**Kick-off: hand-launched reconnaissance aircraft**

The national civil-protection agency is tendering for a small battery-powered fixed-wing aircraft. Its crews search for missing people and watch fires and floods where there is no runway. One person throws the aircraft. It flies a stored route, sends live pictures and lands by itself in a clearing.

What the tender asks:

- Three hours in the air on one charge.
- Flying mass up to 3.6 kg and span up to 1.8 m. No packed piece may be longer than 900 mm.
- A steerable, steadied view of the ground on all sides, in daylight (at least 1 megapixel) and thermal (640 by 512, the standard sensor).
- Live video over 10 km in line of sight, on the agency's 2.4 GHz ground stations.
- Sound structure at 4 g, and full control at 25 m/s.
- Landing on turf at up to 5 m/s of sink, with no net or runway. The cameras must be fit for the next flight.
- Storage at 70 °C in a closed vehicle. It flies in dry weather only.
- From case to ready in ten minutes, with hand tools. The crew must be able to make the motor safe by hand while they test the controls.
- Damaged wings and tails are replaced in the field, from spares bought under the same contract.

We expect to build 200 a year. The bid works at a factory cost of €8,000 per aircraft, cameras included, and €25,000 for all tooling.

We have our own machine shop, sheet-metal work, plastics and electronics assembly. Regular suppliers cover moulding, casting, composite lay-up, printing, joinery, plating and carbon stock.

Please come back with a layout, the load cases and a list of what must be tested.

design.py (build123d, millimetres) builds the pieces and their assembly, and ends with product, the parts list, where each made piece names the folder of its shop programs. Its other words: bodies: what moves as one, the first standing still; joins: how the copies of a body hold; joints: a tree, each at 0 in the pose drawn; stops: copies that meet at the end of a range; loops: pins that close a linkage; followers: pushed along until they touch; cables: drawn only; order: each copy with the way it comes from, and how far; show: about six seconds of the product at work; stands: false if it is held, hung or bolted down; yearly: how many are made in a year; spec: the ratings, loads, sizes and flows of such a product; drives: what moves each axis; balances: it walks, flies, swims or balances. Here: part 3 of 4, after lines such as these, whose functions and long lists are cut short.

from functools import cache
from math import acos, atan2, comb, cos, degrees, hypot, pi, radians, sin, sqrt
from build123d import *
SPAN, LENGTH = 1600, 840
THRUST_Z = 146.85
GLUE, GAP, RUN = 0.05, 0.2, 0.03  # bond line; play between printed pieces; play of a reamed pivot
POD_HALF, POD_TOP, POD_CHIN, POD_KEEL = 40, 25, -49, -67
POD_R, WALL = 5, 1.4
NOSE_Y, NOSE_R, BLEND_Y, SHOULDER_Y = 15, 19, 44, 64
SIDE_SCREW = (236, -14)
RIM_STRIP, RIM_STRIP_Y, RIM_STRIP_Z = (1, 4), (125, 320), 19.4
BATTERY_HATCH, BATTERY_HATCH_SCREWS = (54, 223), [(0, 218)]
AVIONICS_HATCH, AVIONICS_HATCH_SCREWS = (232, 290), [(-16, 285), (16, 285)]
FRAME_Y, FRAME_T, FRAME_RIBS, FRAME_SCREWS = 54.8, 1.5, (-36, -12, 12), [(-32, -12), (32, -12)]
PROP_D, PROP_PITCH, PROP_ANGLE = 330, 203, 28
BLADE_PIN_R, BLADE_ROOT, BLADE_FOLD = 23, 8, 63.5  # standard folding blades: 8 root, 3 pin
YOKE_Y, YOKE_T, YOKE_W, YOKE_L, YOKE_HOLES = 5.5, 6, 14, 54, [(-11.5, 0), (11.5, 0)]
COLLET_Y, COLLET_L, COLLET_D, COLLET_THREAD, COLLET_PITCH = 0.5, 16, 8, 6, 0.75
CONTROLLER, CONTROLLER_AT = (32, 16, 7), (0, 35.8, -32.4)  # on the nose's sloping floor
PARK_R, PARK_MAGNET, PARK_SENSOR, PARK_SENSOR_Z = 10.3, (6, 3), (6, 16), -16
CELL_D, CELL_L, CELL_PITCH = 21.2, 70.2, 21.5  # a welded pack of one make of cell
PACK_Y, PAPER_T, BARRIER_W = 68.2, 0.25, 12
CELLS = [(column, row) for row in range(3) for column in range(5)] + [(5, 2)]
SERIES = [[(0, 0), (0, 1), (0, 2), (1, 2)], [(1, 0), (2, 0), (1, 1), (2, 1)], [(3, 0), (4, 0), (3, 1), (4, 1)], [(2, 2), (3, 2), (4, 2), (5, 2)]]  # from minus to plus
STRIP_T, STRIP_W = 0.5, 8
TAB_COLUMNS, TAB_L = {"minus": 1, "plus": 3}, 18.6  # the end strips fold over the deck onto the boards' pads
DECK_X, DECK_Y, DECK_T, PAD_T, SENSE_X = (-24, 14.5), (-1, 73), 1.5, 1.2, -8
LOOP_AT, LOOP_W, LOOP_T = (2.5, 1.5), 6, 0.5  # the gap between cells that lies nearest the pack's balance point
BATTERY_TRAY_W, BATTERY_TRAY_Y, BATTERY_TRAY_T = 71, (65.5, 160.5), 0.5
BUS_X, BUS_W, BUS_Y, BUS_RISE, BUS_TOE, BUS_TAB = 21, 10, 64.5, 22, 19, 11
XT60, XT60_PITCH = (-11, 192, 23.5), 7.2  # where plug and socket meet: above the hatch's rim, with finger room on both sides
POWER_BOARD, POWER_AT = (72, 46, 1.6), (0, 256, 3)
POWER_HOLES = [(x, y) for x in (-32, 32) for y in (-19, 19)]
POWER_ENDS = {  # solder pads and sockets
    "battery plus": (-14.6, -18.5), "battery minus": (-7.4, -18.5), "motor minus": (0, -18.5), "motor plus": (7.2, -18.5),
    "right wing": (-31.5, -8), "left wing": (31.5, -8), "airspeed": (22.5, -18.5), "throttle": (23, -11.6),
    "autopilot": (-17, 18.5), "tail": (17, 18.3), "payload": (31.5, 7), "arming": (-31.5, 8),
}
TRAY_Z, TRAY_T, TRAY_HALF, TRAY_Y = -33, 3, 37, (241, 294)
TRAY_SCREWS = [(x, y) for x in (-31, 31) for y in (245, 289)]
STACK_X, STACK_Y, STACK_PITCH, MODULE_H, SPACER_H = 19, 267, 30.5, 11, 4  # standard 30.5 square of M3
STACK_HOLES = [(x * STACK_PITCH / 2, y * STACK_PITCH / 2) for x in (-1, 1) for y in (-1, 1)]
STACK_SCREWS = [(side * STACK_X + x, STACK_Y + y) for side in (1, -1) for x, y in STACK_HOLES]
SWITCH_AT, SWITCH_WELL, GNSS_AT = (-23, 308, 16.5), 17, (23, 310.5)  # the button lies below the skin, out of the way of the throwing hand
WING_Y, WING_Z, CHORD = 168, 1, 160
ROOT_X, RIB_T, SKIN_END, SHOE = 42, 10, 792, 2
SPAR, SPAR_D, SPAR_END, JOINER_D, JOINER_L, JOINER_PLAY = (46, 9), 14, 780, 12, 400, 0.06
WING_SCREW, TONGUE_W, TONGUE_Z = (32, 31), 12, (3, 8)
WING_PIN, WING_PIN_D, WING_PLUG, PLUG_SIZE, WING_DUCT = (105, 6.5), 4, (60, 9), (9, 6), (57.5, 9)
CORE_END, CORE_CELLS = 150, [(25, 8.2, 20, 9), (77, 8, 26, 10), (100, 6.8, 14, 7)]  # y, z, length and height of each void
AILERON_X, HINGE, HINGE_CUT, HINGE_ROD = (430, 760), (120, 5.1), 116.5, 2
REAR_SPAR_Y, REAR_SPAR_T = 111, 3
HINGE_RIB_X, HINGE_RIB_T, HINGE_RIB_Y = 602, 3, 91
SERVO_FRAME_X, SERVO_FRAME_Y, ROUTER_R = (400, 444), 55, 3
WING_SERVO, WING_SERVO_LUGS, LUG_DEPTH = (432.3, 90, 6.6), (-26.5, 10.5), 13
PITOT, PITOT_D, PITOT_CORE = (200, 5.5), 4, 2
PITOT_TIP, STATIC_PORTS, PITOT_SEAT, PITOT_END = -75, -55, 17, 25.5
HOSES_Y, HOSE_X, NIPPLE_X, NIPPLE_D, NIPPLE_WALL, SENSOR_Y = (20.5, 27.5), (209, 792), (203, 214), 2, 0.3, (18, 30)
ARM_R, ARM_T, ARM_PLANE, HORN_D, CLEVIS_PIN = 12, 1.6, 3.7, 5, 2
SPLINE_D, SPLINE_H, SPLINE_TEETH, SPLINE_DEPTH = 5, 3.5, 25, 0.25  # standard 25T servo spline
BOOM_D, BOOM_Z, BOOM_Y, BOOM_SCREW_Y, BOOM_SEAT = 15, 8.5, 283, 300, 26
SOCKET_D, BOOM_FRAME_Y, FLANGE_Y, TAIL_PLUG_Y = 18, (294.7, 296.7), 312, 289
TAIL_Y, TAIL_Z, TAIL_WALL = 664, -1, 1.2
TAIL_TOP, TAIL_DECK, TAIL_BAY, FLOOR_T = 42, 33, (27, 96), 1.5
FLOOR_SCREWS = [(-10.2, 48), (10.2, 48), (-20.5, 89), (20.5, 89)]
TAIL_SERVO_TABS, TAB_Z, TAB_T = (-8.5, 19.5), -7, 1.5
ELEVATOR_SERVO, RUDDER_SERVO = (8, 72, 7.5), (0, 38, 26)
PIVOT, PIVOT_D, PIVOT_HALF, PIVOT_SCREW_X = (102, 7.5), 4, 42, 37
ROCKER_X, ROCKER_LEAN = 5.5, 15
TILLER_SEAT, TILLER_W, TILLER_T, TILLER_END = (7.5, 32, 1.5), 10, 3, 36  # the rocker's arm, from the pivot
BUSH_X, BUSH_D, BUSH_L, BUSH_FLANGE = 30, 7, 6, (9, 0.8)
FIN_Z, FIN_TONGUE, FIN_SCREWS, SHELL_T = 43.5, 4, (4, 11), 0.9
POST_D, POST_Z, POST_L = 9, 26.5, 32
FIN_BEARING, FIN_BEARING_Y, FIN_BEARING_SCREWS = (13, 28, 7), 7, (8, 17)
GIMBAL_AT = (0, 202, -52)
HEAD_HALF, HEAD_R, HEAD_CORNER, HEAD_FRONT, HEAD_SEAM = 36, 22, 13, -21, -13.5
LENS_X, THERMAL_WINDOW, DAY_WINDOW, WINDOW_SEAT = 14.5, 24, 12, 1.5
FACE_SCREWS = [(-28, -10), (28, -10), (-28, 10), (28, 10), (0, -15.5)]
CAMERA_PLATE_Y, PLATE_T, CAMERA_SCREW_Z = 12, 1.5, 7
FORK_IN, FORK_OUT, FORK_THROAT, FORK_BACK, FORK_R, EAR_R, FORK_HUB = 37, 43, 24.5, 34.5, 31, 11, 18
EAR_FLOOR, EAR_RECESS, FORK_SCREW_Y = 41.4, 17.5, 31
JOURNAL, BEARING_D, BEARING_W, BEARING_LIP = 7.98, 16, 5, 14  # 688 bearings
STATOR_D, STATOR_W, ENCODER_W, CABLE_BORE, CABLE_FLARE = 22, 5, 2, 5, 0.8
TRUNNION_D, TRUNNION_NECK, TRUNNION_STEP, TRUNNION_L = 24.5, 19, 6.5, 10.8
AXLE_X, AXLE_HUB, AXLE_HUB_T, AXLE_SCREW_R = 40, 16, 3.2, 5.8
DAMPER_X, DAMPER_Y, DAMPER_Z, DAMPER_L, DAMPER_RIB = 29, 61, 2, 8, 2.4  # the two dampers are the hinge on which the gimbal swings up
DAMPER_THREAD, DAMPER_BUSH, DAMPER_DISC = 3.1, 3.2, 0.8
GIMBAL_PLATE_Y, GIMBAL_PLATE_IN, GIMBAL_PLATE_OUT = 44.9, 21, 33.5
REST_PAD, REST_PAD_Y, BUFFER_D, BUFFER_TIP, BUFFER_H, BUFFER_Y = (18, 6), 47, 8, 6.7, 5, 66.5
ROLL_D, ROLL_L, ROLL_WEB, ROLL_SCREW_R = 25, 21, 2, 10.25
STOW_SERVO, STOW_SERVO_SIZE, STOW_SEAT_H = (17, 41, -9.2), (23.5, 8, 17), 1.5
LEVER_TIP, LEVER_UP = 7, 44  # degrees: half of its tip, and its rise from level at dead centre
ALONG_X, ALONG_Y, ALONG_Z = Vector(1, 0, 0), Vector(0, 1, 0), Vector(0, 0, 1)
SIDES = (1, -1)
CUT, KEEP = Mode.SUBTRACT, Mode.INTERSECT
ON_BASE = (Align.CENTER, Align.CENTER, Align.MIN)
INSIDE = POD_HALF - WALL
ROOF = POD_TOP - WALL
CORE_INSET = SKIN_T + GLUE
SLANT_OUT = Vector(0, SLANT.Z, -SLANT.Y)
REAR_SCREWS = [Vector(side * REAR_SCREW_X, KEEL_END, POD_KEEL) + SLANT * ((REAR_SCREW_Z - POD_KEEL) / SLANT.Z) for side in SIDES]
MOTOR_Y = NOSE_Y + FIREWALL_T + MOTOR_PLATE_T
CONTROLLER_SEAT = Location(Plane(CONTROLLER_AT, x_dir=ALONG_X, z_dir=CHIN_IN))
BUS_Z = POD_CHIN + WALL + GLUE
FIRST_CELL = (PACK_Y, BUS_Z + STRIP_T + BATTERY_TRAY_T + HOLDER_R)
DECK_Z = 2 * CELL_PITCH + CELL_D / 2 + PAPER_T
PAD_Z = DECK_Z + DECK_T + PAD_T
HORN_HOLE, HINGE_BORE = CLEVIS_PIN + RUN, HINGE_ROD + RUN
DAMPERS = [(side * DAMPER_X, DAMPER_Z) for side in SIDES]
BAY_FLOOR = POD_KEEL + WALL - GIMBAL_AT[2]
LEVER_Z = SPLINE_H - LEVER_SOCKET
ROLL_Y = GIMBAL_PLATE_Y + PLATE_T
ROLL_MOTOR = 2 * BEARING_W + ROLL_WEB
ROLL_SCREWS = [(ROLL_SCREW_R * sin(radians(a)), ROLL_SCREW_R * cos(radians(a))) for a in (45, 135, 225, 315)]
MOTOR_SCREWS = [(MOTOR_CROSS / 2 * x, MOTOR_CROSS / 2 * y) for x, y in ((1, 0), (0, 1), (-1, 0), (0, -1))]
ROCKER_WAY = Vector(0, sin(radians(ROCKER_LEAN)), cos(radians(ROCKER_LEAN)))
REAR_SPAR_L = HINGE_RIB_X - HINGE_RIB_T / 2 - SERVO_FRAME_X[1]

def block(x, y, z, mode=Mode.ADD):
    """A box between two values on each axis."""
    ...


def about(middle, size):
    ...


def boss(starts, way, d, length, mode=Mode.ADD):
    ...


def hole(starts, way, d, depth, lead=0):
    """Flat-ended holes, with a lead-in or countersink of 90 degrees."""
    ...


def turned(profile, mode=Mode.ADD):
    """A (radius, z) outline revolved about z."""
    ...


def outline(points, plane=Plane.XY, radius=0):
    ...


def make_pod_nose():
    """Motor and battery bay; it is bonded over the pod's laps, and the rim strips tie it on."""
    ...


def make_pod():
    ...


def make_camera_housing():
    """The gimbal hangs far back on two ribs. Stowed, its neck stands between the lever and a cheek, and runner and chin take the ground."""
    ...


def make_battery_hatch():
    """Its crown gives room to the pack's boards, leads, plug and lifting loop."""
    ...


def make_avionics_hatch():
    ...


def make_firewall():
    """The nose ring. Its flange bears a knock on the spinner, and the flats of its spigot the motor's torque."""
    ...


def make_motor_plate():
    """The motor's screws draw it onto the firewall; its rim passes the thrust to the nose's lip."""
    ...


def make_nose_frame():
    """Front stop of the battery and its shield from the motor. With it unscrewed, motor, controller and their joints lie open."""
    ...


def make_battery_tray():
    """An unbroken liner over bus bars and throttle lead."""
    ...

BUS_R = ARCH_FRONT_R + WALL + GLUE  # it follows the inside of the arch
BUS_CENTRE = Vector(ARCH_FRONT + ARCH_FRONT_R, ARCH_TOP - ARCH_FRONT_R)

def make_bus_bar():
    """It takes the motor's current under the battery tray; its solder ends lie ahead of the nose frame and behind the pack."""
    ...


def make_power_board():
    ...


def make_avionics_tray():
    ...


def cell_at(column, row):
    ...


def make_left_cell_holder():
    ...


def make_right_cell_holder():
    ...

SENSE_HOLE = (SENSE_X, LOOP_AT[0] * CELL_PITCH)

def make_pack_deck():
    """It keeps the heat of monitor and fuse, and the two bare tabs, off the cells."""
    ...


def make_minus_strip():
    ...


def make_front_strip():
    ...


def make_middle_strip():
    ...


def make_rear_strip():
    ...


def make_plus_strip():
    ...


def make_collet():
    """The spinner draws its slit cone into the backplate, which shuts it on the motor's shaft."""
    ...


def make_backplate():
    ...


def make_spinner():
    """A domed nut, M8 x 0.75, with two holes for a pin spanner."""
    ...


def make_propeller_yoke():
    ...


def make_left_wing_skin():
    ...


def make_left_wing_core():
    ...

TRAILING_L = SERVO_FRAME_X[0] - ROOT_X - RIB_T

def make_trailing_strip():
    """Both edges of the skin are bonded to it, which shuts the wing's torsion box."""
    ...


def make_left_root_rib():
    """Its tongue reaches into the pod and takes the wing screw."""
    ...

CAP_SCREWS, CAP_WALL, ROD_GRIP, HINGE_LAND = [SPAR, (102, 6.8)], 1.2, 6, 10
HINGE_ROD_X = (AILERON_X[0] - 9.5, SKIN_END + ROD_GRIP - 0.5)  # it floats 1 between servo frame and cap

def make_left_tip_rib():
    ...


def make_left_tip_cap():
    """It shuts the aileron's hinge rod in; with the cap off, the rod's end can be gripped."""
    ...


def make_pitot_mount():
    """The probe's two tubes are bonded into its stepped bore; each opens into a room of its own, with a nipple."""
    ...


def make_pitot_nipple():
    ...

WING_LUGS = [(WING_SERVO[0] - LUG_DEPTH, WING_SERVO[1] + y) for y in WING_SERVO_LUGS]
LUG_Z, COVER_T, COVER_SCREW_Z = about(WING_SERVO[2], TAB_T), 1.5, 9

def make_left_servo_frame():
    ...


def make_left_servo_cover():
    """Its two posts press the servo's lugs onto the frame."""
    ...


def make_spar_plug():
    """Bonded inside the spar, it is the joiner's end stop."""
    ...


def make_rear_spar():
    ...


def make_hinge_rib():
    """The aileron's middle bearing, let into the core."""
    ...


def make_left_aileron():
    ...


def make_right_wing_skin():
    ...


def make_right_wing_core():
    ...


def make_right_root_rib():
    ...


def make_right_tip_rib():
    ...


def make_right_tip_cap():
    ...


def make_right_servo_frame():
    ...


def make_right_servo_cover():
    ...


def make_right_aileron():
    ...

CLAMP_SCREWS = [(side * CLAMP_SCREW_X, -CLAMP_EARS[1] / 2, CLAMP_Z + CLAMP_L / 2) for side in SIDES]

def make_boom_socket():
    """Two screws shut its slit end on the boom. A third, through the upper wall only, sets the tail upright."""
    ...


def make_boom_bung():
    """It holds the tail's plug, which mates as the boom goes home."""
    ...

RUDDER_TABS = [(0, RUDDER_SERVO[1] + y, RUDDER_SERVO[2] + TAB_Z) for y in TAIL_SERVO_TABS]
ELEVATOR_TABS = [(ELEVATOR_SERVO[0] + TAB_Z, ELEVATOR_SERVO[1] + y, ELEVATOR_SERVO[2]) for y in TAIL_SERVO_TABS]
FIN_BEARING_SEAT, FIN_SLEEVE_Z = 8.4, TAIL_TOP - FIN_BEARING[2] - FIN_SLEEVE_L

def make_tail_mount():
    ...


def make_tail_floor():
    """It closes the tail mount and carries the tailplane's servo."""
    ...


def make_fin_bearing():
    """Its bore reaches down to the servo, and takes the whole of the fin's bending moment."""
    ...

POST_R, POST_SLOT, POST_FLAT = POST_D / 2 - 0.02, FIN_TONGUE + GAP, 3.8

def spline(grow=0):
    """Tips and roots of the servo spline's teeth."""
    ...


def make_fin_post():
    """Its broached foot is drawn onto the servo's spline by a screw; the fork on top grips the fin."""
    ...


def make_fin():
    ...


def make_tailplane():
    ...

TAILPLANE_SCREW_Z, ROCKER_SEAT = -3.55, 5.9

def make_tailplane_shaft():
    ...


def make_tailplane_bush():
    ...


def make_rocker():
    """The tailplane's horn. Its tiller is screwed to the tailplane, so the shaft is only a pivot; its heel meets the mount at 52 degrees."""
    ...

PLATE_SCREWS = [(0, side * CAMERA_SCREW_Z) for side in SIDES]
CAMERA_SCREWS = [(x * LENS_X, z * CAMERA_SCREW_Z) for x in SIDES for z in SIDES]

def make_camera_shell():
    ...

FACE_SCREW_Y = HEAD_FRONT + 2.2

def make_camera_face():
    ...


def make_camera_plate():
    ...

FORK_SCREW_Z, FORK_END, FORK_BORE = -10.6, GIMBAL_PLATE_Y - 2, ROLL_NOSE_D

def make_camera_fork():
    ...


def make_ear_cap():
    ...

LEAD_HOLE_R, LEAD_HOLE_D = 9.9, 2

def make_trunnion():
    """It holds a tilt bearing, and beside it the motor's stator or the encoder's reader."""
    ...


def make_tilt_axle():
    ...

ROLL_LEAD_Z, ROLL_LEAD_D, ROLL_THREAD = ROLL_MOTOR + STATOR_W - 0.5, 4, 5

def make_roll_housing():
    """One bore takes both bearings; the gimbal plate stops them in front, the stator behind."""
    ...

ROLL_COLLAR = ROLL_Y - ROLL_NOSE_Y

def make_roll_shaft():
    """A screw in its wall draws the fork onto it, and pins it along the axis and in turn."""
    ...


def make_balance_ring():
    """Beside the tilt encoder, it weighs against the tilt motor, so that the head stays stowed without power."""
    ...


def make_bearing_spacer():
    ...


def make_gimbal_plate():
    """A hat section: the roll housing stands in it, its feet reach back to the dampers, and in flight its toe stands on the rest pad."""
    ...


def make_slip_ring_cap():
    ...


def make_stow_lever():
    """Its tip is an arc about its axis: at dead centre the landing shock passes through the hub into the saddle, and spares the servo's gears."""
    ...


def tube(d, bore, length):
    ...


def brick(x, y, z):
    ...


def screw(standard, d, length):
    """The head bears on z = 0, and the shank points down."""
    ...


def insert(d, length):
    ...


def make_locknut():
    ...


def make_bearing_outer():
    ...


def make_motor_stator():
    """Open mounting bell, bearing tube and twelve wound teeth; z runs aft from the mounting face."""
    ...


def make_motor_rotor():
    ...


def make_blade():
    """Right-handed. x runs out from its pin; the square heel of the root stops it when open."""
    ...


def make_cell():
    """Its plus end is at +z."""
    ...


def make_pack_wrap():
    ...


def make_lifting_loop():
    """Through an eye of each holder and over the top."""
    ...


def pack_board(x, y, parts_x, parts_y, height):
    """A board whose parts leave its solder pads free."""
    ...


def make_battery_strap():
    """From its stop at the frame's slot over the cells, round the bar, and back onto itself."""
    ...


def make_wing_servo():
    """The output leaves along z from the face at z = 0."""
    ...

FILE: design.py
def make_tail_servo():
    with BuildPart() as part:
        block(about(0, 12), (-6, 17), (-24, 0))
        fillet(part.edges().filter_by(Axis.Z), 1)
        block(about(0, 10), (TAIL_SERVO_TABS[0] - 2, TAIL_SERVO_TABS[1] + 2), (TAB_Z, TAB_Z + TAB_T))
        hole([(0, y, TAB_Z) for y in TAIL_SERVO_TABS], ALONG_Z, 2.6, TAB_T)
        hole([(0, 0, 0)], -ALONG_Z, SPLINE_D + 0.05, 6)
    return part.part


def make_stow_servo():
    length, height, depth = STOW_SERVO_SIZE
    with BuildPart() as part:
        block((-height / 2, length - height / 2), about(0, height), (-depth, 0))
        fillet(part.edges().filter_by(Axis.Z), 1)
        hole([(0, 0, 0)], -ALONG_Z, SPLINE_D + 0.05, 6)
    return part.part


def make_servo_output():
    with BuildPart() as part:
        boss([(0, 0, 0.3)], -ALONG_Z, SPLINE_D, 6.2)
        extrude(outline(spline(-0.005)), SPLINE_H, dir=ALONG_Z)
        hole([(0, 0, SPLINE_H)], -ALONG_Z, 2, 5)
    return part.part


def make_servo_arm():
    low, top = about(ARM_PLANE, ARM_T)
    with BuildPart() as part:
        boss([(0, 0, 0.4)], ALONG_Z, 8, top - 0.4)
        extrude(outline([(0, -3.5), (ARM_R, -2.2), (ARM_R, 2.2), (0, 3.5)], Plane.XY.offset(low)), ARM_T, dir=ALONG_Z)
        boss([(ARM_R, 0, low)], ALONG_Z, 4.4, ARM_T)
        extrude(outline(spline(-0.025)), SPLINE_H, dir=ALONG_Z, mode=CUT)
        hole([(0, 0, 0)], ALONG_Z, 2.2, top)
        hole([(ARM_R, 0, 0)], ALONG_Z, HORN_HOLE, top)
    return part.part


ROD_L, CLEVIS_THREAD = 16, (6.5, 12)


def make_clevis():
    with BuildPart() as part:
        boss([(0, 0, -2.5)], ALONG_Z, 4, 5)
        block((0, 7.5), about(0, 4), about(0, 5))
        boss([(7.5, 0, 0)], ALONG_X, 3.8, CLEVIS_THREAD[1] - 7.5)
        block((-3, 5.8), about(0, 5), about(0, ARM_T + 0.3), CUT)
        hole([(0, 0, -2.5)], ALONG_Z, CLEVIS_PIN, 5)
        hole([(CLEVIS_THREAD[0], 0, 0)], ALONG_X, 2, 6)
    return part.part


def make_clevis_pin():
    """Its knurled end bites into the clevis."""
    r = CLEVIS_PIN / 2
    with BuildPart() as part:
        turned([(0, -2.5), (r - 0.15, -2.5), (r, -2.2), (r, 1), (r + 0.04, 1.2), (r + 0.04, 2.5), (0, 2.5)])
    return part.part


def make_push_rod():
    with BuildPart() as part:
        boss([(0, 0, 0)], -ALONG_Z, 2, ROD_L)
    return part.part


def make_boom():
    with BuildPart() as part:
        add(tube(BOOM_D, BOOM_D - 2, TAIL_Y + BOOM_SEAT - BOOM_Y))
        hole([(0, 0, BOOM_SCREW_Y - BOOM_Y)], -ALONG_Y, 3.1, BOOM_D)
    return part.part


def make_wing_joiner():
    with BuildPart() as part:
        boss([(0, 0, 0)], ALONG_Z, JOINER_D - JOINER_PLAY, JOINER_L)
        chamfer(part.edges().filter_by(GeomType.CIRCLE), 0.8)
        hole([(0, 0, 0)], ALONG_Z, 8, JOINER_L)
    return part.part


def plug(width, height, length):
    """Its keyed nose reaches 4 into the socket, along -z, and is 0.04 tight there."""
    with BuildPart() as part:
        block(about(0, width), about(0, height), (0, length))
        extrude(plug_nose(width - 2.36, height - 2.36), 4, dir=-ALONG_Z)
    return part.part


def socket(width, height, length):
    with BuildPart() as part:
        block(about(0, width), about(0, height), (-length, 0))
        extrude(plug_nose(width - 2.4, height - 2.4), 4.5, dir=-ALONG_Z, mode=CUT)
    return part.part


def plug_nose(width, height):
    x, y = width / 2, height / 2
    return outline([(-x, -y), (x - 1, -y), (x, 1 - y), (x, y - 1), (x - 1, y), (-x, y)])


def module(height):
    """A cased unit on the 30.5 square, with cooling grooves and a row of sockets behind."""
    with BuildPart() as part:
        with BuildSketch():
            RectangleRounded(36, 36, 2.5)
        extrude(amount=height)
        with Locations((0, 0, height)), GridLocations(0, 4, 1, 6):
            Box(36, 2, 4, mode=CUT)
        block(about(0, 22), (18, 20), (3, 8))
        hole(STACK_HOLES, ALONG_Z, 3.2, height)
    return part.part


def stack_board(chip, height):
    """A bare board on the 30.5 square, with its shielded core and rows of sockets."""
    with BuildPart() as part:
        with BuildSketch():
            RectangleRounded(36, 36, 2.5)
        extrude(amount=1.6)
        block(about(0, chip), about(0, chip), (1.6, height))
        for side in SIDES:
            block(about(0, 22), (side * 13.5, side * 18), (1.6, 5.8))
        hole(STACK_HOLES, ALONG_Z, 3.2, 1.6)
    return part.part


def make_pitot_tube():
    """The inner tube takes the total pressure; the room round it, the static pressure from four side ports."""
    r, core = PITOT_D / 2, PITOT_CORE / 2
    with BuildPart() as part:
        turned([(0.6, PITOT_TIP), (core, PITOT_TIP), (r, PITOT_TIP + PITOT_D), (r, PITOT_SEAT), (r - 0.5, PITOT_SEAT), (r - 0.5, STATIC_PORTS - 2), (core, STATIC_PORTS - 2), (core, PITOT_END), (0.6, PITOT_END)])
        for way in (ALONG_X, ALONG_Y, -ALONG_X, -ALONG_Y):
            hole([way * (core + GAP) + ALONG_Z * STATIC_PORTS], way, 0.8, r)
    return part.part


def make_airspeed_sensor():
    """One nipple for the static pressure, one for the total."""
    back, face = SPAN / 2 - CAP_WALL, SKIN_END + 0.3
    nipples = [(face - 5, y, PITOT[1]) for y in HOSES_Y]
    with BuildPart() as part:
        block((face, back), SENSOR_Y, (2.5, 11.5))
        boss(nipples, ALONG_X, NIPPLE_D, 5)
        hole(nipples, ALONG_X, 1, 7)
    return part.part


def make_motor_controller():
    with BuildPart() as part:
        Box(*CONTROLLER, align=ON_BASE)
        with Locations((0, 0, CONTROLLER[2])), GridLocations(4, 0, 7, 1):
            Box(2, CONTROLLER[1], 3, mode=CUT)
    return part.part


def make_arming_switch():
    with BuildPart() as part:
        turned([(0, -14), (4.75, -14), (4.75, -WALL), (3.5, -WALL), (3.5, 3), (2, 3), (2, 8), (0, 8)])
        for side in SIDES:
            block((side * 1, side * 3), about(0, 0.6), (-19.1, -14))
    return part.part


def nut(d, flats, height):
    with BuildPart() as part:
        with BuildSketch():
            RegularPolygon(flats / 2, 6, major_radius=False)
            Circle(d / 2, mode=CUT)
        extrude(amount=height)
    return part.part


def camera(width, depth, lens):
    """It looks along z from its mounting face; lens is a (radius, z) outline."""
    with BuildPart() as part:
        block(about(0, width), about(0, 21), (0, depth))
        turned([(0, depth), *lens, (0, lens[-1][1])])
        hole([(0, side * CAMERA_SCREW_Z) for side in SIDES], ALONG_Z, 2, 4.5)
    return part.part


DAMPER_BOND = [(3.5, DAMPER_L - DAMPER_DISC), (DAMPER_BUSH / 2, DAMPER_L - DAMPER_DISC), (DAMPER_BUSH / 2, DAMPER_L - DAMPER_THREAD)]


def make_damper():
    with BuildPart() as part:
        turned([(0, DAMPER_THREAD), (1, DAMPER_THREAD), (1, 0), (3.5, 0), (3.5, 1.5), (2.8, DAMPER_L / 2), (3.5, DAMPER_L - 1.5), *DAMPER_BOND, (0, DAMPER_L - DAMPER_THREAD)])
    return part.part


def make_damper_end():
    """The damper's own rear bush, which swings with the gimbal plate while the rubber bends."""
    with BuildPart() as part:
        turned([*DAMPER_BOND, (1, DAMPER_L - DAMPER_THREAD), (1, DAMPER_L), (3.5, DAMPER_L)])
    return part.part


def make_gimbal_buffer():
    """Over the hinge, it takes the landing shock off the dampers."""
    with BuildPart() as part:
        turned([(0, 0), (BUFFER_D / 2, 0), (BUFFER_TIP / 2, -BUFFER_H), (0, -BUFFER_H)])
    return part.part


def make_slip_ring_case():
    with BuildPart() as part:
        turned([(2.52, 0), (4, 0), (4, 8), (0, 8), (0, 7), (2.52, 7)])
    return part.part


# ---------------------------------------------------------------- Places


def put(at, way=ALONG_Z, across=None):
    """A piece's origin at a point, its z along way and its x along across."""
    return Location(Plane(Vector(at), x_dir=across or (ALONG_Y * Vector(way).X if Vector(way).X else ALONG_X), z_dir=way))


POD = Pos(0, 0, THRUST_Z)
WING = POD * Pos(0, WING_Y, WING_Z)
TAIL = POD * Pos(0, TAIL_Y, TAIL_Z)
GIMBAL = POD * Pos(GIMBAL_AT)
PACK = POD * Pos(0, *FIRST_CELL)
PROP = POD * put((0, 0, 0), ALONG_Y, Vector(-sin(radians(PROP_ANGLE)), 0, cos(radians(PROP_ANGLE))))
BLADES = [PROP * Rot(0, 0, turn) * Pos(BLADE_PIN_R, 0, YOKE_Y + YOKE_T / 2) for turn in (0, 180)]
ROLL = GIMBAL * put((0, ROLL_Y, 0), ALONG_Y)
TRUNNIONS = [GIMBAL * put((side * HEAD_HALF, 0, 0), -side * ALONG_X) for side in SIDES]
BEARINGS = [ROLL, ROLL * Pos(0, 0, BEARING_W + ROLL_WEB), *[place * Pos(0, 0, STATOR_W) for place in TRUNNIONS]]
GIMBAL_MOTORS = [ROLL * Pos(0, 0, ROLL_MOTOR), TRUNNIONS[0]]
ENCODERS = [ROLL * Pos(0, 0, ROLL_MOTOR + STATOR_W), TRUNNIONS[1] * Pos(0, 0, STATOR_W - ENCODER_W)]
CELL_PLACES = [PACK * put((0, *cell_at(*place)), ALONG_X if place in SERIES[0] + SERIES[2] else -ALONG_X) for place in CELLS]
BARRIERS = [(a, b) for a in CELLS for b in ((a[0] + 1, a[1]), (a[0], a[1] + 1)) if b in CELLS and not any(a in cells and b in cells for cells in SERIES)]  # neighbours at different voltages
ON_DECK = PACK * Pos(0, 0, DECK_Z + DECK_T)
BOOM = POD * put((0, BOOM_Y, BOOM_Z), ALONG_Y)
TAIL_PLUG = POD * put((0, TAIL_PLUG_Y, BOOM_Z), ALONG_Y)

# Each linkage: its frame, the servo's output, the way that points, the way of the arm, and the hinge's y and z
LINKAGES = [*[(WING, Vector(side * WING_SERVO[0], *WING_SERVO[1:]), side * ALONG_X, ALONG_Z, HINGE) for side in SIDES], (TAIL, Vector(ELEVATOR_SERVO), ALONG_X, ROCKER_WAY, PIVOT)]
SERVOS = [frame * put(at, way, ALONG_Y.cross(way)) for frame, at, way, _, _ in LINKAGES] + [TAIL * Pos(RUDDER_SERVO)]
ARMS = [frame * put(at, way, arm) for frame, at, way, arm, _ in LINKAGES]
ROD_ENDS = [[(frame * Pos(axis + way * ARM_PLANE + arm * ARM_R)).position for axis in (at, Vector(at.X, *hinge))] for frame, at, way, arm, hinge in LINKAGES]
CLEVISES = [put(near, ALONG_X, far - near) for ends in ROD_ENDS for near, far in (ends, ends[::-1])]
HATCH_SCREWS = BATTERY_HATCH_SCREWS + AVIONICS_HATCH_SCREWS
MODULE_Z = TRAY_Z + TRAY_T
UPPER_Z = MODULE_Z + MODULE_H + SPACER_H
LOW_PORT, HIGH_PORT, UPPER_PORT = MODULE_Z + 4.5, MODULE_Z + 5.5, UPPER_Z + 4  # heights at which leads enter the stacks
STOW = GIMBAL * put(STOW_SERVO, -ALONG_Y)
STOW_LEVER = STOW * Rot(0, 0, 180 + LEVER_TIP)

if __name__ == "__main__":
    cell, clevis, blade, output, damper, arm = make_cell(), make_clevis(), make_blade(), make_servo_output(), make_damper(), make_servo_arm()
    m3_insert, m2_insert = insert(3, 4), insert(2, 3)
    ring, barrier = tube(CELL_D, 10, 0.4), brick(about(0, CELL_L - 1), about(0, BARRIER_W), (0, PAPER_T))
    button, tapper = screw("ISO7380", 3, 6), screw("TAPPING", 2.2, 6.5)
    assembly = Compound(children=[
        POD * make_pod(),  # Pod-1
        POD * make_pod_nose(),  # Pod nose-1
        POD * make_camera_housing(),  # Camera housing-1
        POD * make_battery_hatch(),  # Battery hatch-1
        POD * make_avionics_hatch(),  # Avionics hatch-1
        *[POD * Pos(side * (INSIDE - RIM_STRIP[0] / 2), 0, RIM_STRIP_Z) * brick(about(0, RIM_STRIP[0]), RIM_STRIP_Y, about(0, RIM_STRIP[1])) for side in SIDES],  # Rim strip
        *[POD * Pos(x, y, ROOF) * m3_insert for x, y in HATCH_SCREWS],  # Hatch insert
        *[POD * Pos(x, y, POD_TOP) * button for x, y in HATCH_SCREWS],  # Hatch screw
        *[POD * put((side * (INSIDE - GLUE), *SIDE_SCREW), side * ALONG_X) * m3_insert for side in SIDES],  # Housing insert
        *[POD * put(point - SLANT_OUT * WALL, SLANT_OUT) * m3_insert for point in REAR_SCREWS],  # Housing insert
        *[POD * put((side * POD_HALF, *SIDE_SCREW), side * ALONG_X) * button for side in SIDES],  # Housing screw
        *[POD * put(point, SLANT_OUT) * button for point in REAR_SCREWS],  # Housing screw

        POD * put((0, NOSE_Y, 0), -ALONG_Y) * make_firewall(),  # Firewall-1
        POD * put((0, MOTOR_Y, 0), -ALONG_Y) * make_motor_plate(),  # Motor plate-1
        POD * put((0, MOTOR_Y, 0), ALONG_Y) * make_motor_stator(),  # Motor stator-1
        PROP * Pos(0, 0, MOTOR_Y) * make_motor_rotor(),  # Motor rotor-1
        *[PROP * Pos(0, side * PARK_R, MOTOR_Y + 33) * tube(PARK_MAGNET[0], 0, PARK_MAGNET[1]) for side in SIDES],  # Park magnet
        POD * put((0, FRAME_Y, PARK_SENSOR_Z), ALONG_Y) * brick(about(0, PARK_SENSOR[0]), about(0, PARK_SENSOR[1]), (0, FRAME_T)),  # Park sensor-1
        *[POD * put((x, NOSE_Y, z), -ALONG_Y) * screw("ISO10642", 3, 8) for x, z in MOTOR_SCREWS],  # Motor screw
        POD * put((0, FRAME_Y + FRAME_T, 0), -ALONG_Y) * make_nose_frame(),  # Nose frame-1
        *[POD * put((x, FRAME_Y, z), ALONG_Y) * m2_insert for x, z in FRAME_SCREWS],  # Frame insert
        *[POD * put((x, FRAME_Y + FRAME_T, z), ALONG_Y) * screw("ISO10642", 2, 5) for x, z in FRAME_SCREWS],  # Frame screw
        POD * CONTROLLER_SEAT * make_motor_controller(),  # Motor controller-1
        PROP * Pos(0, 0, COLLET_Y) * make_collet(),  # Collet-1
        PROP * Pos(0, 0, YOKE_Y + YOKE_T) * make_backplate(),  # Backplate-1
        PROP * Pos(0, 0, YOKE_Y) * make_propeller_yoke(),  # Propeller yoke-1
        PROP * make_spinner(),  # Spinner-1
        *[place * blade for place in BLADES],  # Propeller blade
        *[place * put((0, YOKE_W / 2, 0), ALONG_Y) * screw("ISO7380", 3, 20) for place in BLADES],  # Blade bolt
        *[place * put((0, -YOKE_W / 2, 0), -ALONG_Y) * make_locknut() for place in BLADES],  # Blade nut

        POD * Pos(0, sum(BATTERY_TRAY_Y) / 2, BUS_Z + STRIP_T) * make_battery_tray(),  # Battery tray-1
        *[POD * Pos(side * BUS_X, 0, 0) * make_bus_bar() for side in SIDES],  # Bus bar
        *[place * cell for place in CELL_PLACES],  # Cell
        *[place * Pos(0, 0, CELL_L / 2 - 0.5) * ring for place in CELL_PLACES],  # Terminal ring
        *[PACK * put((0, *cell_at(*a)), Vector(0, *b) - Vector(0, *a)) * Pos(0, 0, CELL_D / 2) * barrier for a, b in BARRIERS],  # Cell barrier
        PACK * make_pack_wrap(),  # Pack wrap-1
        PACK * Pos(0, 0, DECK_Z) * make_pack_deck(),  # Pack deck-1
        PACK * put((-CELL_L / 2 - STRIP_T, 0, 0), ALONG_X) * make_minus_strip(),  # Minus strip-1
        PACK * put((CELL_L / 2, 0, 0), ALONG_X) * make_front_strip(),  # Front strip-1
        PACK * put((-CELL_L / 2 - STRIP_T, 0, 0), ALONG_X) * make_middle_strip(),  # Middle strip-1
        PACK * put((CELL_L / 2, 0, 0), ALONG_X) * make_rear_strip(),  # Rear strip-1
        PACK * put((-CELL_L / 2 - STRIP_T, 0, 0), ALONG_X) * make_plus_strip(),  # Plus strip-1
        PACK * make_left_cell_holder(),  # Left cell holder-1
        PACK * make_right_cell_holder(),  # Right cell holder-1
        ON_DECK * pack_board((-22, 3), (0, 50), (-15, 3), (2, 41), 3),  # Pack monitor-1
        ON_DECK * Pos(0, TAB_COLUMNS["plus"] * CELL_PITCH) * pack_board((-22, 6), about(0, 12), (-14, -2), about(0, 10), 5),  # Main fuse-1
        PACK * Pos(0, cell_at(*LOOP_AT)[0]) * make_lifting_loop(),  # Lifting loop-1
        POD * make_battery_strap(),  # Battery strap-1
        POD * put(XT60, -ALONG_Y) * plug(16, 8, 14),  # Battery plug-1
        POD * put(XT60, -ALONG_Y) * socket(16, 8, 9),  # Battery socket-1

        POD * Pos(POWER_AT) * make_power_board(),  # Power board-1
        *[POD * Pos(POWER_AT) * Pos(x, y) * m3_insert for x, y in POWER_HOLES],  # Board insert
        *[POD * Pos(POWER_AT) * Pos(x, y, POWER_BOARD[2]) * button for x, y in POWER_HOLES],  # Board screw
        POD * Pos(0, 0, TRAY_Z) * make_avionics_tray(),  # Avionics tray-1
        *[POD * Pos(x, y, TRAY_Z) * m3_insert for x, y in TRAY_SCREWS],  # Tray insert
        *[POD * Pos(x, y, MODULE_Z) * button for x, y in TRAY_SCREWS],  # Tray screw
        POD * Pos(STACK_X, STACK_Y, MODULE_Z) * module(MODULE_H),  # Video computer-1
        POD * Pos(-STACK_X, STACK_Y, MODULE_Z) * module(MODULE_H),  # Radio-1
        POD * Pos(STACK_X, STACK_Y, UPPER_Z) * stack_board(12, 3.5),  # Gimbal controller-1
        POD * Pos(-STACK_X, STACK_Y, UPPER_Z) * stack_board(20, 9),  # Autopilot-1
        *[POD * Pos(x, y, MODULE_Z + MODULE_H) * tube(5.4, 3.2, SPACER_H) for x, y in STACK_SCREWS],  # Stack spacer
        *[POD * Pos(x, y, UPPER_Z + 1.6) * screw("ISO7380", 3, 20) for x, y in STACK_SCREWS],  # Stack screw
        *[POD * put((side * INSIDE, 296, -12), -side * ALONG_X) * brick(about(0, 20), about(0, 10), (0, 0.6)) for side in SIDES],  # Antenna
        POD * Pos(*GNSS_AT, ROOF) * brick(about(0, 21), about(0, 21), (-7, 0)),  # Satellite receiver-1
        POD * Pos(SWITCH_AT) * make_arming_switch(),  # Arming switch-1
        POD * Pos(SWITCH_AT) * nut(7, 10, 1.8),  # Switch nut-1

        WING * put((-JOINER_L / 2, *SPAR), ALONG_X) * make_wing_joiner(),  # Wing joiner-1
        *[WING * put((side * ROOT_X, *SPAR), side * ALONG_X) * tube(SPAR_D, JOINER_D, SPAR_END - ROOT_X) for side in SIDES],  # Spar
        *[WING * put((side * (JOINER_L / 2 + GAP), *SPAR), side * ALONG_X) * make_spar_plug() for side in SIDES],  # Spar plug
        WING * make_left_wing_skin(),  # Left wing skin-1
        WING * make_right_wing_skin(),  # Right wing skin-1
        WING * make_left_wing_core(),  # Left wing core-1
        WING * make_right_wing_core(),  # Right wing core-1
        WING * make_left_root_rib(),  # Left root rib-1
        WING * make_right_root_rib(),  # Right root rib-1
        WING * make_left_tip_rib(),  # Left tip rib-1
        WING * make_right_tip_rib(),  # Right tip rib-1
        WING * make_left_tip_cap(),  # Left tip cap-1
        WING * make_right_tip_cap(),  # Right tip cap-1
        *[WING * put((side * SKIN_END, *place), side * ALONG_X) * m2_insert for side in SIDES for place in CAP_SCREWS],  # Cap insert
        *[WING * put((side * SPAN / 2, *place), side * ALONG_X) * screw("ISO10642", 2, 12) for side in SIDES for place in CAP_SCREWS],  # Cap screw
        WING * make_left_servo_frame(),  # Left servo frame-1
        WING * make_right_servo_frame(),  # Right servo frame-1
        WING * make_left_servo_cover(),  # Left servo cover-1
        WING * make_right_servo_cover(),  # Right servo cover-1
        WING * make_left_aileron(),  # Left aileron-1
        WING * make_right_aileron(),  # Right aileron-1
        *[WING * Pos(side * HINGE_RIB_X + x, REAR_SPAR_Y, CORE_INSET) * make_rear_spar() for side in SIDES for x in (HINGE_RIB_T / 2, -HINGE_RIB_T / 2 - REAR_SPAR_L)],  # Rear spar
        *[WING * Pos(side * (SERVO_FRAME_X[0] - TRAILING_L / 2), CORE_END, CORE_INSET) * make_trailing_strip() for side in SIDES],  # Trailing strip
        *[WING * put((side * HINGE_RIB_X - HINGE_RIB_T / 2, 0, 0), ALONG_X) * make_hinge_rib() for side in SIDES],  # Hinge rib
        *[WING * put((side * HINGE_ROD_X[0], *HINGE), side * ALONG_X) * tube(HINGE_ROD, 0, HINGE_ROD_X[1] - HINGE_ROD_X[0]) for side in SIDES],  # Hinge rod
        *[WING * put((side * (ROOT_X + RIB_T), *WING_PIN), -side * ALONG_X) * tube(WING_PIN_D, 0, 16) for side in SIDES],  # Incidence pin
        *[WING * put((side * ROOT_X, *WING_PLUG), side * ALONG_X) * plug(*PLUG_SIZE, 7) for side in SIDES],  # Wing plug
        *[WING * put((side * ROOT_X, *WING_PLUG), side * ALONG_X) * socket(*PLUG_SIZE, 8) for side in SIDES],  # Wing socket
        *[WING * Pos(side * WING_SCREW[0], WING_SCREW[1], TONGUE_Z[0]) * insert(4, 6) for side in SIDES],  # Wing insert
        *[WING * Pos(side * WING_SCREW[0], WING_SCREW[1], TONGUE_Z[1]) * screw("ISO7380", 4, 10) for side in SIDES],  # Wing screw
        *[WING * Pos(side * x, y, LUG_Z[0]) * m2_insert for side in SIDES for x, y in WING_LUGS],  # Cover insert
        *[WING * Pos(side * x, y, COVER_SCREW_Z) * screw("ISO7045", 2, 6) for side in SIDES for x, y in WING_LUGS],  # Cover screw
        WING * make_pitot_mount(),  # Pitot mount-1
        WING * put((PITOT[0], 0, PITOT[1]), ALONG_Y) * make_pitot_tube(),  # Pitot tube-1
        *[WING * put((NIPPLE_X[0], y, PITOT[1]), ALONG_X) * make_pitot_nipple() for y in HOSES_Y],  # Pitot nipple
        WING * make_airspeed_sensor(),  # Airspeed sensor-1
        *[WING * put((HOSE_X[0], y, PITOT[1]), ALONG_X) * tube(3, NIPPLE_D - 0.3, HOSE_X[1] - HOSE_X[0]) for y in HOSES_Y],  # Pitot hose

        *[place * make_wing_servo() for place in SERVOS[:2]],  # Wing servo
        *[place * output for place in ARMS[:2]],  # Wing servo output
        *[place * make_tail_servo() for place in SERVOS[2:]],  # Tail servo
        *[place * output for place in (ARMS[2], SERVOS[3])],  # Tail servo output
        *[place * arm for place in ARMS],  # Servo arm
        *[place * Pos(0, 0, ARM_PLANE + ARM_T / 2) * screw("ISO7045", 2, 5) for place in [*SERVOS, STOW]],  # Spline screw
        *[place * clevis for place in CLEVISES],  # Clevis
        *[place * make_clevis_pin() for place in CLEVISES],  # Clevis pin
        *[put((near + far) / 2, far - near, ALONG_X) * Pos(0, 0, ROD_L / 2) * make_push_rod() for near, far in ROD_ENDS],  # Push rod
        *[place * put((CLEVIS_THREAD[1], 0, 0), ALONG_X) * nut(2, 4, 1.6) for place in CLEVISES],  # Rod nut

        BOOM * make_boom_socket(),  # Boom socket-1
        BOOM * make_boom(),  # Boom-1
        POD * Pos(0, BOOM_SCREW_Y, POD_TOP) * m3_insert,  # Boom insert-1
        POD * Pos(0, BOOM_SCREW_Y, POD_TOP) * screw("ISO7380", 3, 12),  # Boom screw-1
        *[BOOM * put(seat, -ALONG_Y) * screw("ISO7380", 2.5, 10) for seat in CLAMP_SCREWS],  # Clamp screw
        TAIL_PLUG * make_boom_bung(),  # Boom bung-1
        TAIL_PLUG * plug(*PLUG_SIZE, 7),  # Tail plug-1
        TAIL_PLUG * socket(*PLUG_SIZE, 8),  # Tail socket-1
        TAIL * make_tail_mount(),  # Tail mount-1
        TAIL * make_tail_floor(),  # Tail floor-1
        *[TAIL * put((x, y, FLOOR_T), -ALONG_Z) * m2_insert for x, y in FLOOR_SCREWS],  # Floor insert
        *[TAIL * put((x, y, 0), -ALONG_Z) * screw("ISO10642", 2, 5) for x, y in FLOOR_SCREWS],  # Floor screw
        *[TAIL * put((x + TAB_T, y, z), ALONG_X) * tapper for x, y, z in ELEVATOR_TABS],  # Servo screw
        *[TAIL * put(tab, -ALONG_Z) * tapper for tab in RUDDER_TABS],  # Servo screw
        TAIL * Pos(0, RUDDER_SERVO[1], TAIL_TOP - FIN_BEARING[2]) * make_fin_bearing(),  # Fin bearing-1
        *[TAIL * put((side * FIN_BEARING_SEAT, RUDDER_SERVO[1] + y, TAIL_TOP - FIN_BEARING[2] / 2), side * ALONG_X) * tapper for side in SIDES for y in FIN_BEARING_SCREWS],  # Block screw
        TAIL * Pos(0, RUDDER_SERVO[1], POST_Z) * make_fin_post(),  # Fin post-1
        TAIL * Pos(0, RUDDER_SERVO[1], FIN_Z) * make_fin(),  # Fin-1
        *[TAIL * put((POST_FLAT, RUDDER_SERVO[1], FIN_Z + z), ALONG_X) * screw("ISO7045", 2, 8) for z in FIN_SCREWS],  # Fin screw
        TAIL * Pos(0, *PIVOT) * make_tailplane(),  # Tailplane-1
        TAIL * Pos(0, *PIVOT) * make_tailplane_shaft(),  # Tailplane shaft-1
        TAIL * Pos(0, *PIVOT) * make_rocker(),  # Rocker-1
        TAIL * Pos(ROCKER_X, PIVOT[0], PIVOT[1] + ROCKER_SEAT) * screw("ISO7045", 2, 10),  # Rocker screw-1
        TAIL * Pos(0, *PIVOT) * Pos(TILLER_SEAT) * m2_insert,  # Tiller insert-1
        TAIL * Pos(0, *PIVOT) * Pos(TILLER_SEAT) * Pos(0, 0, TILLER_T) * screw("ISO7045", 2, 6),  # Tiller screw-1
        *[TAIL * put((side * (BUSH_X - BUSH_L), *PIVOT), side * ALONG_X) * make_tailplane_bush() for side in SIDES],  # Tailplane bush
        *[TAIL * put((side * PIVOT_SCREW_X, PIVOT[0], PIVOT[1] + TAILPLANE_SCREW_Z), -ALONG_Z) * screw("ISO10642", 2, 6) for side in SIDES],  # Tailplane screw

        *[GIMBAL * put((x, DAMPER_Y, z), ALONG_Y) * damper for x, z in DAMPERS],  # Damper
        *[GIMBAL * put((x, DAMPER_Y, z), ALONG_Y) * make_damper_end() for x, z in DAMPERS],  # Damper end
        *[GIMBAL * put((x, DAMPER_Y - DAMPER_RIB, z), -ALONG_Y) * screw("ISO7045", 2, 5) for x, z in DAMPERS],  # Rib screw
        *[GIMBAL * put((x, DAMPER_Y + DAMPER_L + PLATE_T, z), ALONG_Y) * screw("ISO7045", 2, 4) for x, z in DAMPERS],  # Damper screw
        GIMBAL * brick(about(0, REST_PAD[0]), about(REST_PAD_Y, REST_PAD[1]), (BAY_FLOOR, -ROLL_D / 2)),  # Gimbal rest-1
        POD * Pos(0, GIMBAL_AT[1] + BUFFER_Y, TRAY_Z) * make_gimbal_buffer(),  # Gimbal buffer-1
        STOW * make_stow_servo(),  # Stow servo-1
        STOW_LEVER * output,  # Stow servo output-1
        STOW_LEVER * Pos(0, 0, LEVER_Z) * make_stow_lever(),  # Stow lever-1
        ROLL * Pos(0, 0, -PLATE_T) * make_gimbal_plate(),  # Gimbal plate-1
        ROLL * make_roll_housing(),  # Roll housing-1
        *[GIMBAL * put((x, GIMBAL_PLATE_Y, z), -ALONG_Y) * screw("ISO7045", 2, 5) for x, z in ROLL_SCREWS],  # Roll screw
        ROLL * Pos(0, 0, -ROLL_COLLAR) * make_roll_shaft(),  # Roll shaft-1
        ROLL * Pos(0, 0, BEARING_W) * make_bearing_spacer(),  # Bearing spacer-1
        *[place * make_bearing_outer() for place in BEARINGS],  # Bearing outer
        *[place * tube(10.6, 8, BEARING_W) for place in BEARINGS],  # Bearing inner
        *[place * tube(STATOR_D, 12.6, STATOR_W) for place in GIMBAL_MOTORS],  # Gimbal stator
        *[place * tube(12, 8, STATOR_W) for place in GIMBAL_MOTORS],  # Gimbal rotor
        *[place * tube(STATOR_D, 12.6, ENCODER_W) for place in ENCODERS],  # Encoder reader
        *[place * tube(12, 8, ENCODER_W) for place in ENCODERS],  # Encoder ring
        ROLL * Pos(0, 0, ROLL_L) * make_slip_ring_cap(),  # Slip ring cap-1
        ROLL * Pos(0, 0, ROLL_L) * make_slip_ring_case(),  # Slip ring case-1
        ROLL * Pos(0, 0, ROLL_L - 3.5) * tube(CABLE_BORE - 0.04, 0, 10.4),  # Slip ring rotor-1
        GIMBAL * make_camera_fork(),  # Camera fork-1
        GIMBAL * put((0, FORK_SCREW_Y, FORK_SCREW_Z), -ALONG_Z) * screw("ISO4762", 2, 8),  # Fork screw-1
        *[GIMBAL * put((side * AXLE_X, 0, 0), -side * ALONG_X) * make_tilt_axle() for side in SIDES],  # Tilt axle
        *[GIMBAL * put((side * EAR_FLOOR, 0, z * AXLE_SCREW_R), side * ALONG_X) * screw("ISO7045", 2, 4) for side in SIDES for z in SIDES],  # Axle screw
        *[GIMBAL * put((side * (FORK_OUT + 0.1), 0, 0), side * ALONG_X) * make_ear_cap() for side in SIDES],  # Ear cap
        *[place * make_trunnion() for place in TRUNNIONS],  # Trunnion
        TRUNNIONS[1] * make_balance_ring(),  # Balance ring-1
        *[place * Pos(0, LEAD_HOLE_R, STATOR_W) * tube(LEAD_HOLE_D - GLUE, 1.4, TRUNNION_L - STATOR_W) for place in TRUNNIONS],  # Tilt lead sleeve
        ROLL * put((STATOR_D / 2, 0, ROLL_LEAD_Z), ALONG_X) * tube(ROLL_LEAD_D - GLUE, 2.8, 4),  # Roll lead sleeve-1
        GIMBAL * make_camera_shell(),  # Camera shell-1
        GIMBAL * make_camera_face(),  # Camera face-1
        *[GIMBAL * put((x, HEAD_SEAM, z), -ALONG_Y) * m2_insert for x, z in FACE_SCREWS],  # Head insert
        *[GIMBAL * put((x, CAMERA_PLATE_Y + PLATE_T, z), -ALONG_Y) * m2_insert for x, z in PLATE_SCREWS],  # Head insert
        *[GIMBAL * put((x, FACE_SCREW_Y, z), -ALONG_Y) * screw("ISO4762", 2, 8) for x, z in FACE_SCREWS],  # Face screw
        GIMBAL * put((0, CAMERA_PLATE_Y, 0), ALONG_Y) * make_camera_plate(),  # Camera plate-1
        *[GIMBAL * put((x, CAMERA_PLATE_Y, z), -ALONG_Y) * screw("ISO4762", 2, 5) for x, z in PLATE_SCREWS],  # Plate screw
        *[GIMBAL * put((x, CAMERA_PLATE_Y + PLATE_T, z), ALONG_Y) * screw("ISO7045", 2, 5) for x, z in CAMERA_SCREWS],  # Camera screw
        GIMBAL * put((-LENS_X, CAMERA_PLATE_Y, 0), -ALONG_Y) * camera(21, 10, [(7, 10), (7, 19), (10, 22), (10, 29)]),  # Thermal camera-1
        GIMBAL * put((LENS_X, CAMERA_PLATE_Y, 0), -ALONG_Y) * camera(18, 24, [(6, 24), (6, 29.5)]),  # Daylight camera-1
        GIMBAL * put((-LENS_X, HEAD_FRONT + WINDOW_SEAT, 0), -ALONG_Y) * tube(THERMAL_WINDOW, 0, 1),  # Thermal window-1
        GIMBAL * put((LENS_X, HEAD_FRONT + WINDOW_SEAT, 0), -ALONG_Y) * tube(DAY_WINDOW, 0, 1),  # Daylight window-1
        GIMBAL * Pos(3, 3, 10.5) * brick(about(0, 26), about(0, 12), (0, 3)),  # Head board-1
    ])


# ---------------------------------------------------------------- Product


def spot(frame, *point):
    return [round(value, 3) for value in (frame * Pos(*point)).position]


def way_of(frame, way):
    return [round(value, 5) for value in (frame * Pos(way)).position - frame.position]


def each(name, last, first=1):
    return [f"{name}-{k}" for k in range(first, last + 1)]


def made(material, finish, *names, **more):
    return {name: {"folder": name.lower().replace(" ", "_"), "material": material, "finish": finish, **more} for name in names}


def bought(what, finish, grams, **more):
    return {"bought": what, "finish": finish, "grams": grams, **more}


def standard(what, *names):
    return {name: {"bought": what} for name in names}


def tapped(d, pitch, starts, way, length, male=False):
    return [{"male": male, "d": d, "pitch": pitch, "from": list(Vector(start)), "to": list(Vector(start) + way * length)} for start in starts]


def joined(how, host, *copies):
    return [[copy, host, how] for copy in copies]


def hinge(name, on, frame, at, axis, **more):
    return {"name": name, "type": "hinge", "on": on, "moves": name, "at": spot(frame, *at), "axis": way_of(frame, axis), **more}


def step(copies, way=None, travel=30, **more):
    copies = [copies] if isinstance(copies, str) else copies
    return {"put": copies, **({"from": list(way), "travel": travel} if way else {}), **more}


def group(name, *steps):
    return {"group": name, "steps": list(steps)}


def cable(d, colour, frame, corners, bodies="airframe"):
    """A lead along straight runs, with bends of a little over three diameters between them."""
    points = [(frame * Pos(*corner)).position for corner in corners]
    bodies = [bodies] * len(points) if isinstance(bodies, str) else bodies
    ways = [(b - a).normalized() for a, b in zip(points, points[1:])]
    through = [(bodies[0], points[0], ways[0])]
    for body, corner, before, after in zip(bodies[1:], points[1:], ways, ways[1:]):
        reach = max(3.1 * d * (after - before).length / (after + before).length, d)
        through += [(body, corner - before * reach, before), (body, corner + after * reach, after)]
    through.append((bodies[-1], points[-1], ways[-1]))
    return {"d": d, "finish": f"{colour} rubber", "through": [[body, list(point), list(way)] for body, point, way in through]}

def twin(d, frame, corners, bodies="airframe"):
    """A lead drawn as its feed and its return, side by side; signal cores lie with them."""
    return [cable(d, colour, frame, [Vector(corner) + Vector(1, 1, 1) * (0.36 * d * side) for corner in corners], bodies) for colour, side in zip(("red", "black"), SIDES)]


UP, DOWN, AFT, FORE, LEFT, RIGHT = ALONG_Z, -ALONG_Z, ALONG_Y, -ALONG_Y, ALONG_X, -ALONG_X
PAINT, NYLON, ANODISED, BLACK = "#d2d3d0 paint", "#d2d3d0 plastic", "aluminium", "black anodised"
MOTOR = "brushless outrunner motor 3536, 650 rpm/V, 14.4 V 500 W, open bell, 45 A for 15 s"
AILERON_SERVO = "digital wing servo 30 x 30 x 10, 6 V 1.5 A, 0.5 N m, steel gears 300:1"
TAIL_SERVO = "digital servo 23 x 12 x 27, 6 V 2 A, 0.8 N m, steel gears 350:1"
STOW_DRIVE = "digital servo 23.5 x 8 x 17 without lugs, 6 V 0.7 A, 0.22 N m, steel gears 300:1"
TORQUE_MOTOR = "frameless torque motor 22 x 5, 9 V 0.7 A"
ENCODER = "magnetic ring encoder 22 x 8, 14 bit"
BOBBIN = "rubber bobbin mount 7 x 8, 55 Shore A, M2 inside at both ends"
SLIP_RING = "capsule slip ring 8 mm, 12 ways, 1 A, with two screened video pairs"
HANDS = [("Left", 1, LEFT), ("Right", 2, RIGHT)]
SURFACES = ["left aileron", "right aileron", "tailplane"]
SERVO_CASES, SERVO_OUTPUTS = each("Wing servo", 2) + each("Tail servo", 2), each("Wing servo output", 2) + each("Tail servo output", 2)
STRIP_CELLS = {"Minus": (1, 6, 11, 12), "Front": (1, 6, 11, 12, 2, 3, 7, 8), "Middle": (2, 3, 7, 8, 4, 5, 9, 10), "Rear": (4, 5, 9, 10, 13, 14, 15, 16), "Plus": (13, 14, 15, 16)}
ON_PADS, ON_BUS = FIRST_CELL[1] + PAD_Z + 1.75, BUS_CENTRE.Y + BUS_R + STRIP_T + 1.75  # heights of the main leads where they are soldered
POLES = {"plus": ("red", -1), "minus": ("black", 1)}


def board_end(name, rise):
    """A lead's end on the power board, and its first corner above it."""
    x, y = POWER_ENDS[name]
    return [(x, POWER_AT[1] + y, POWER_AT[2] + POWER_BOARD[2]), (x, POWER_AT[1] + y, rise)]


def pack_lead(pole, *corners):
    """From a pad on the pack's deck to the plug, in an S that lets the plug be pulled."""
    colour, side = POLES[pole]
    x = XT60[0] + side * XT60_PITCH / 2
    return cable(3.5, colour, POD, [*[(*corner, ON_PADS) for corner in corners], (x, XT60[1] - 22 + side, XT60[2]), (x, XT60[1] - 14, XT60[2])])


def main_leads(pole):
    """Socket to power board, the board's underside to the bus bar, and the bus bar to the motor controller."""
    colour, side = POLES[pole]
    x, (pad_x, pad_y, _), bar = XT60[0] + side * XT60_PITCH / 2, board_end(f"motor {pole}", 0)[0], -side * BUS_X
    return [cable(3.5, colour, POD, corners) for corners in (
        [(x, XT60[1] + 9, XT60[2]), (x, XT60[1] + 13, XT60[2] - 0.5), (x, 213, 19.5), *board_end(f"battery {pole}", 19.5)[::-1]],
        [(bar, 192, ON_BUS), (bar, 216, ON_BUS), (pad_x + 0.2 * (bar - pad_x), 233, -9), (pad_x, pad_y, POWER_AT[2])],
        [(bar - 3 * side, 52.5, -40.3), (bar + 2.5 * side, 48.5, -38.6), (bar + 8 * side, 43.9, -35)])]


def sense_lead(side, *places):
    """A flat lead from the pack monitor, through the deck, along the groove between two cells and over their ends to a strip."""
    (x, y), z = SENSE_HOLE, cell_at(0, 2.35)[1]
    ends = [(side * (CELL_L + STRIP_T) / 2, *at) for at in [(y, z), *[cell_at(*place) for place in places]]]
    return cable(0.3, "orange", PACK, [(x + side, 50, PAD_Z - 0.4), (x + side, y, PAD_Z - 0.4), (x + side, y, z), *ends])


def rod_steps(k):
    return [group(f"rod {k}", step(f"Push rod-{k}"), *[step(f"{piece}-{end}", way_of(CLEVISES[end - 1], RIGHT)) for end in (2 * k - 1, 2 * k) for piece in ("Rod nut", "Clevis")]),
            step(f"@rod {k}", UP, 40), step(each("Clevis pin", 2 * k, 2 * k - 1), LEFT)]


def wing_steps(hand, k, out):
    left = hand == "Left"
    mount = [group("probe mount", step("Pitot mount-1"), step(each("Pitot nipple", 2), LEFT)), step("@probe mount", UP), step(each("Pitot hose", 2), LEFT, 600)] if left else []
    probe, sensor = ([step("Pitot tube-1", FORE)], [step("Airspeed sensor-1", RIGHT)]) if left else ([], [])
    return group(
        f"{hand} wing",
        step(f"{hand} wing core-1"), step(f"Spar-{k}", -out, 760), step(f"Spar plug-{k}", -out, 180),
        step(f"{hand} servo frame-1", UP), step(each("Cover insert", 2 * k, 2 * k - 1), UP),
        step(f"Hinge rib-{k}", UP), step(each("Rear spar", 2 * k, 2 * k - 1), UP), step(f"Trailing strip-{k}", AFT), *mount,
        step(f"{hand} root rib-1", -out), step([f"Incidence pin-{k}", f"Wing plug-{k}"], -out),
        step(f"{hand} wing skin-1", in_place="opened"), *probe,
        step(f"{hand} tip rib-1", out, 50), step(each("Cap insert", 2 * k, 2 * k - 1), out),
        step(f"{hand} aileron-1", AFT, 60), step(f"Hinge rod-{k}", out, 400),
        group(f"{hand} cap", step(f"{hand} tip cap-1"), *sensor), step(f"@{hand} cap", out), step(each("Cap screw", 2 * k, 2 * k - 1), out),
        group(f"{hand} servo", step([f"Wing servo-{k}", f"Wing servo output-{k}"]), step(f"Servo arm-{k}", out), step(f"Spline screw-{k}", out)),
        step(f"@{hand} servo", UP), step(f"{hand} servo cover-1", UP), step(each("Cover screw", 2 * k, 2 * k - 1), UP), *rod_steps(k))


def cell_steps(k, place):
    """A cell, its terminal ring, and the barriers that are stuck on it."""
    return [step(f"Cell-{k}", UP if k > 1 else None), step(f"Terminal ring-{k}", way_of(CELL_PLACES[k - 1], UP)),
            *[step(f"Cell barrier-{n}", UP) for n, (a, _) in enumerate(BARRIERS, 1) if a == place]]


def bearing(k):
    return [f"Bearing outer-{k}", f"Bearing inner-{k}"]


def hatch_step(name, span):
    return step(name, turn={"at": spot(POD, 0, span[0] + GAP, POD_TOP), "axis": [1, 0, 0], "angle": 7}, path=[[0, 4.5, 0], [0, 0, 40]])


product = {
    "name": "Hand-launched fixed-wing reconnaissance aircraft",
    "yearly": 200,
    "pieces": {
        **made("PA12", PAINT, "Pod", "Pod nose", "Camera housing", "Battery hatch", "Avionics hatch", "Tail mount", "Fin", "Tailplane", "Camera fork", "Camera shell", "Camera face", "Ear cap"),
        **made("PA12", PAINT, "Left aileron", "Right aileron", "Left tip cap", "Right tip cap", "Left servo cover", "Right servo cover", "Pitot mount"),
        **made("PA12", NYLON, "Left root rib", "Right root rib", "Left tip rib", "Right tip rib", "Left servo frame", "Right servo frame", "Left cell holder", "Right cell holder", "Spar plug", "Tail floor", "Rocker", "Slip ring cap", "Boom bung"),
        **made("PC", PAINT, "Left wing skin", "Right wing skin", flexible=True),
        **made("foam", "#9fc0d8 plastic", "Left wing core", "Right wing core"),
        **made("spruce", "spruce", "Rear spar", "Trailing strip"),
        **made("phenolic laminate", "#8a6a3c plastic", "Nose frame", "Battery tray", "Pack deck", "Hinge rib"),
        **made("copper", "copper", "Minus strip", "Front strip", "Middle strip", "Rear strip", "Plus strip"),
        **made("copper", "#c8641e paint", "Bus bar"),
        **made("acetal (POM)", "white plastic", "Fin bearing", "Tailplane bush"),
        **made("aluminium 5052-H32", ANODISED, "Gimbal plate", "Camera plate", "Motor plate"),
        **made("brass C360", "brass", "Balance ring"),
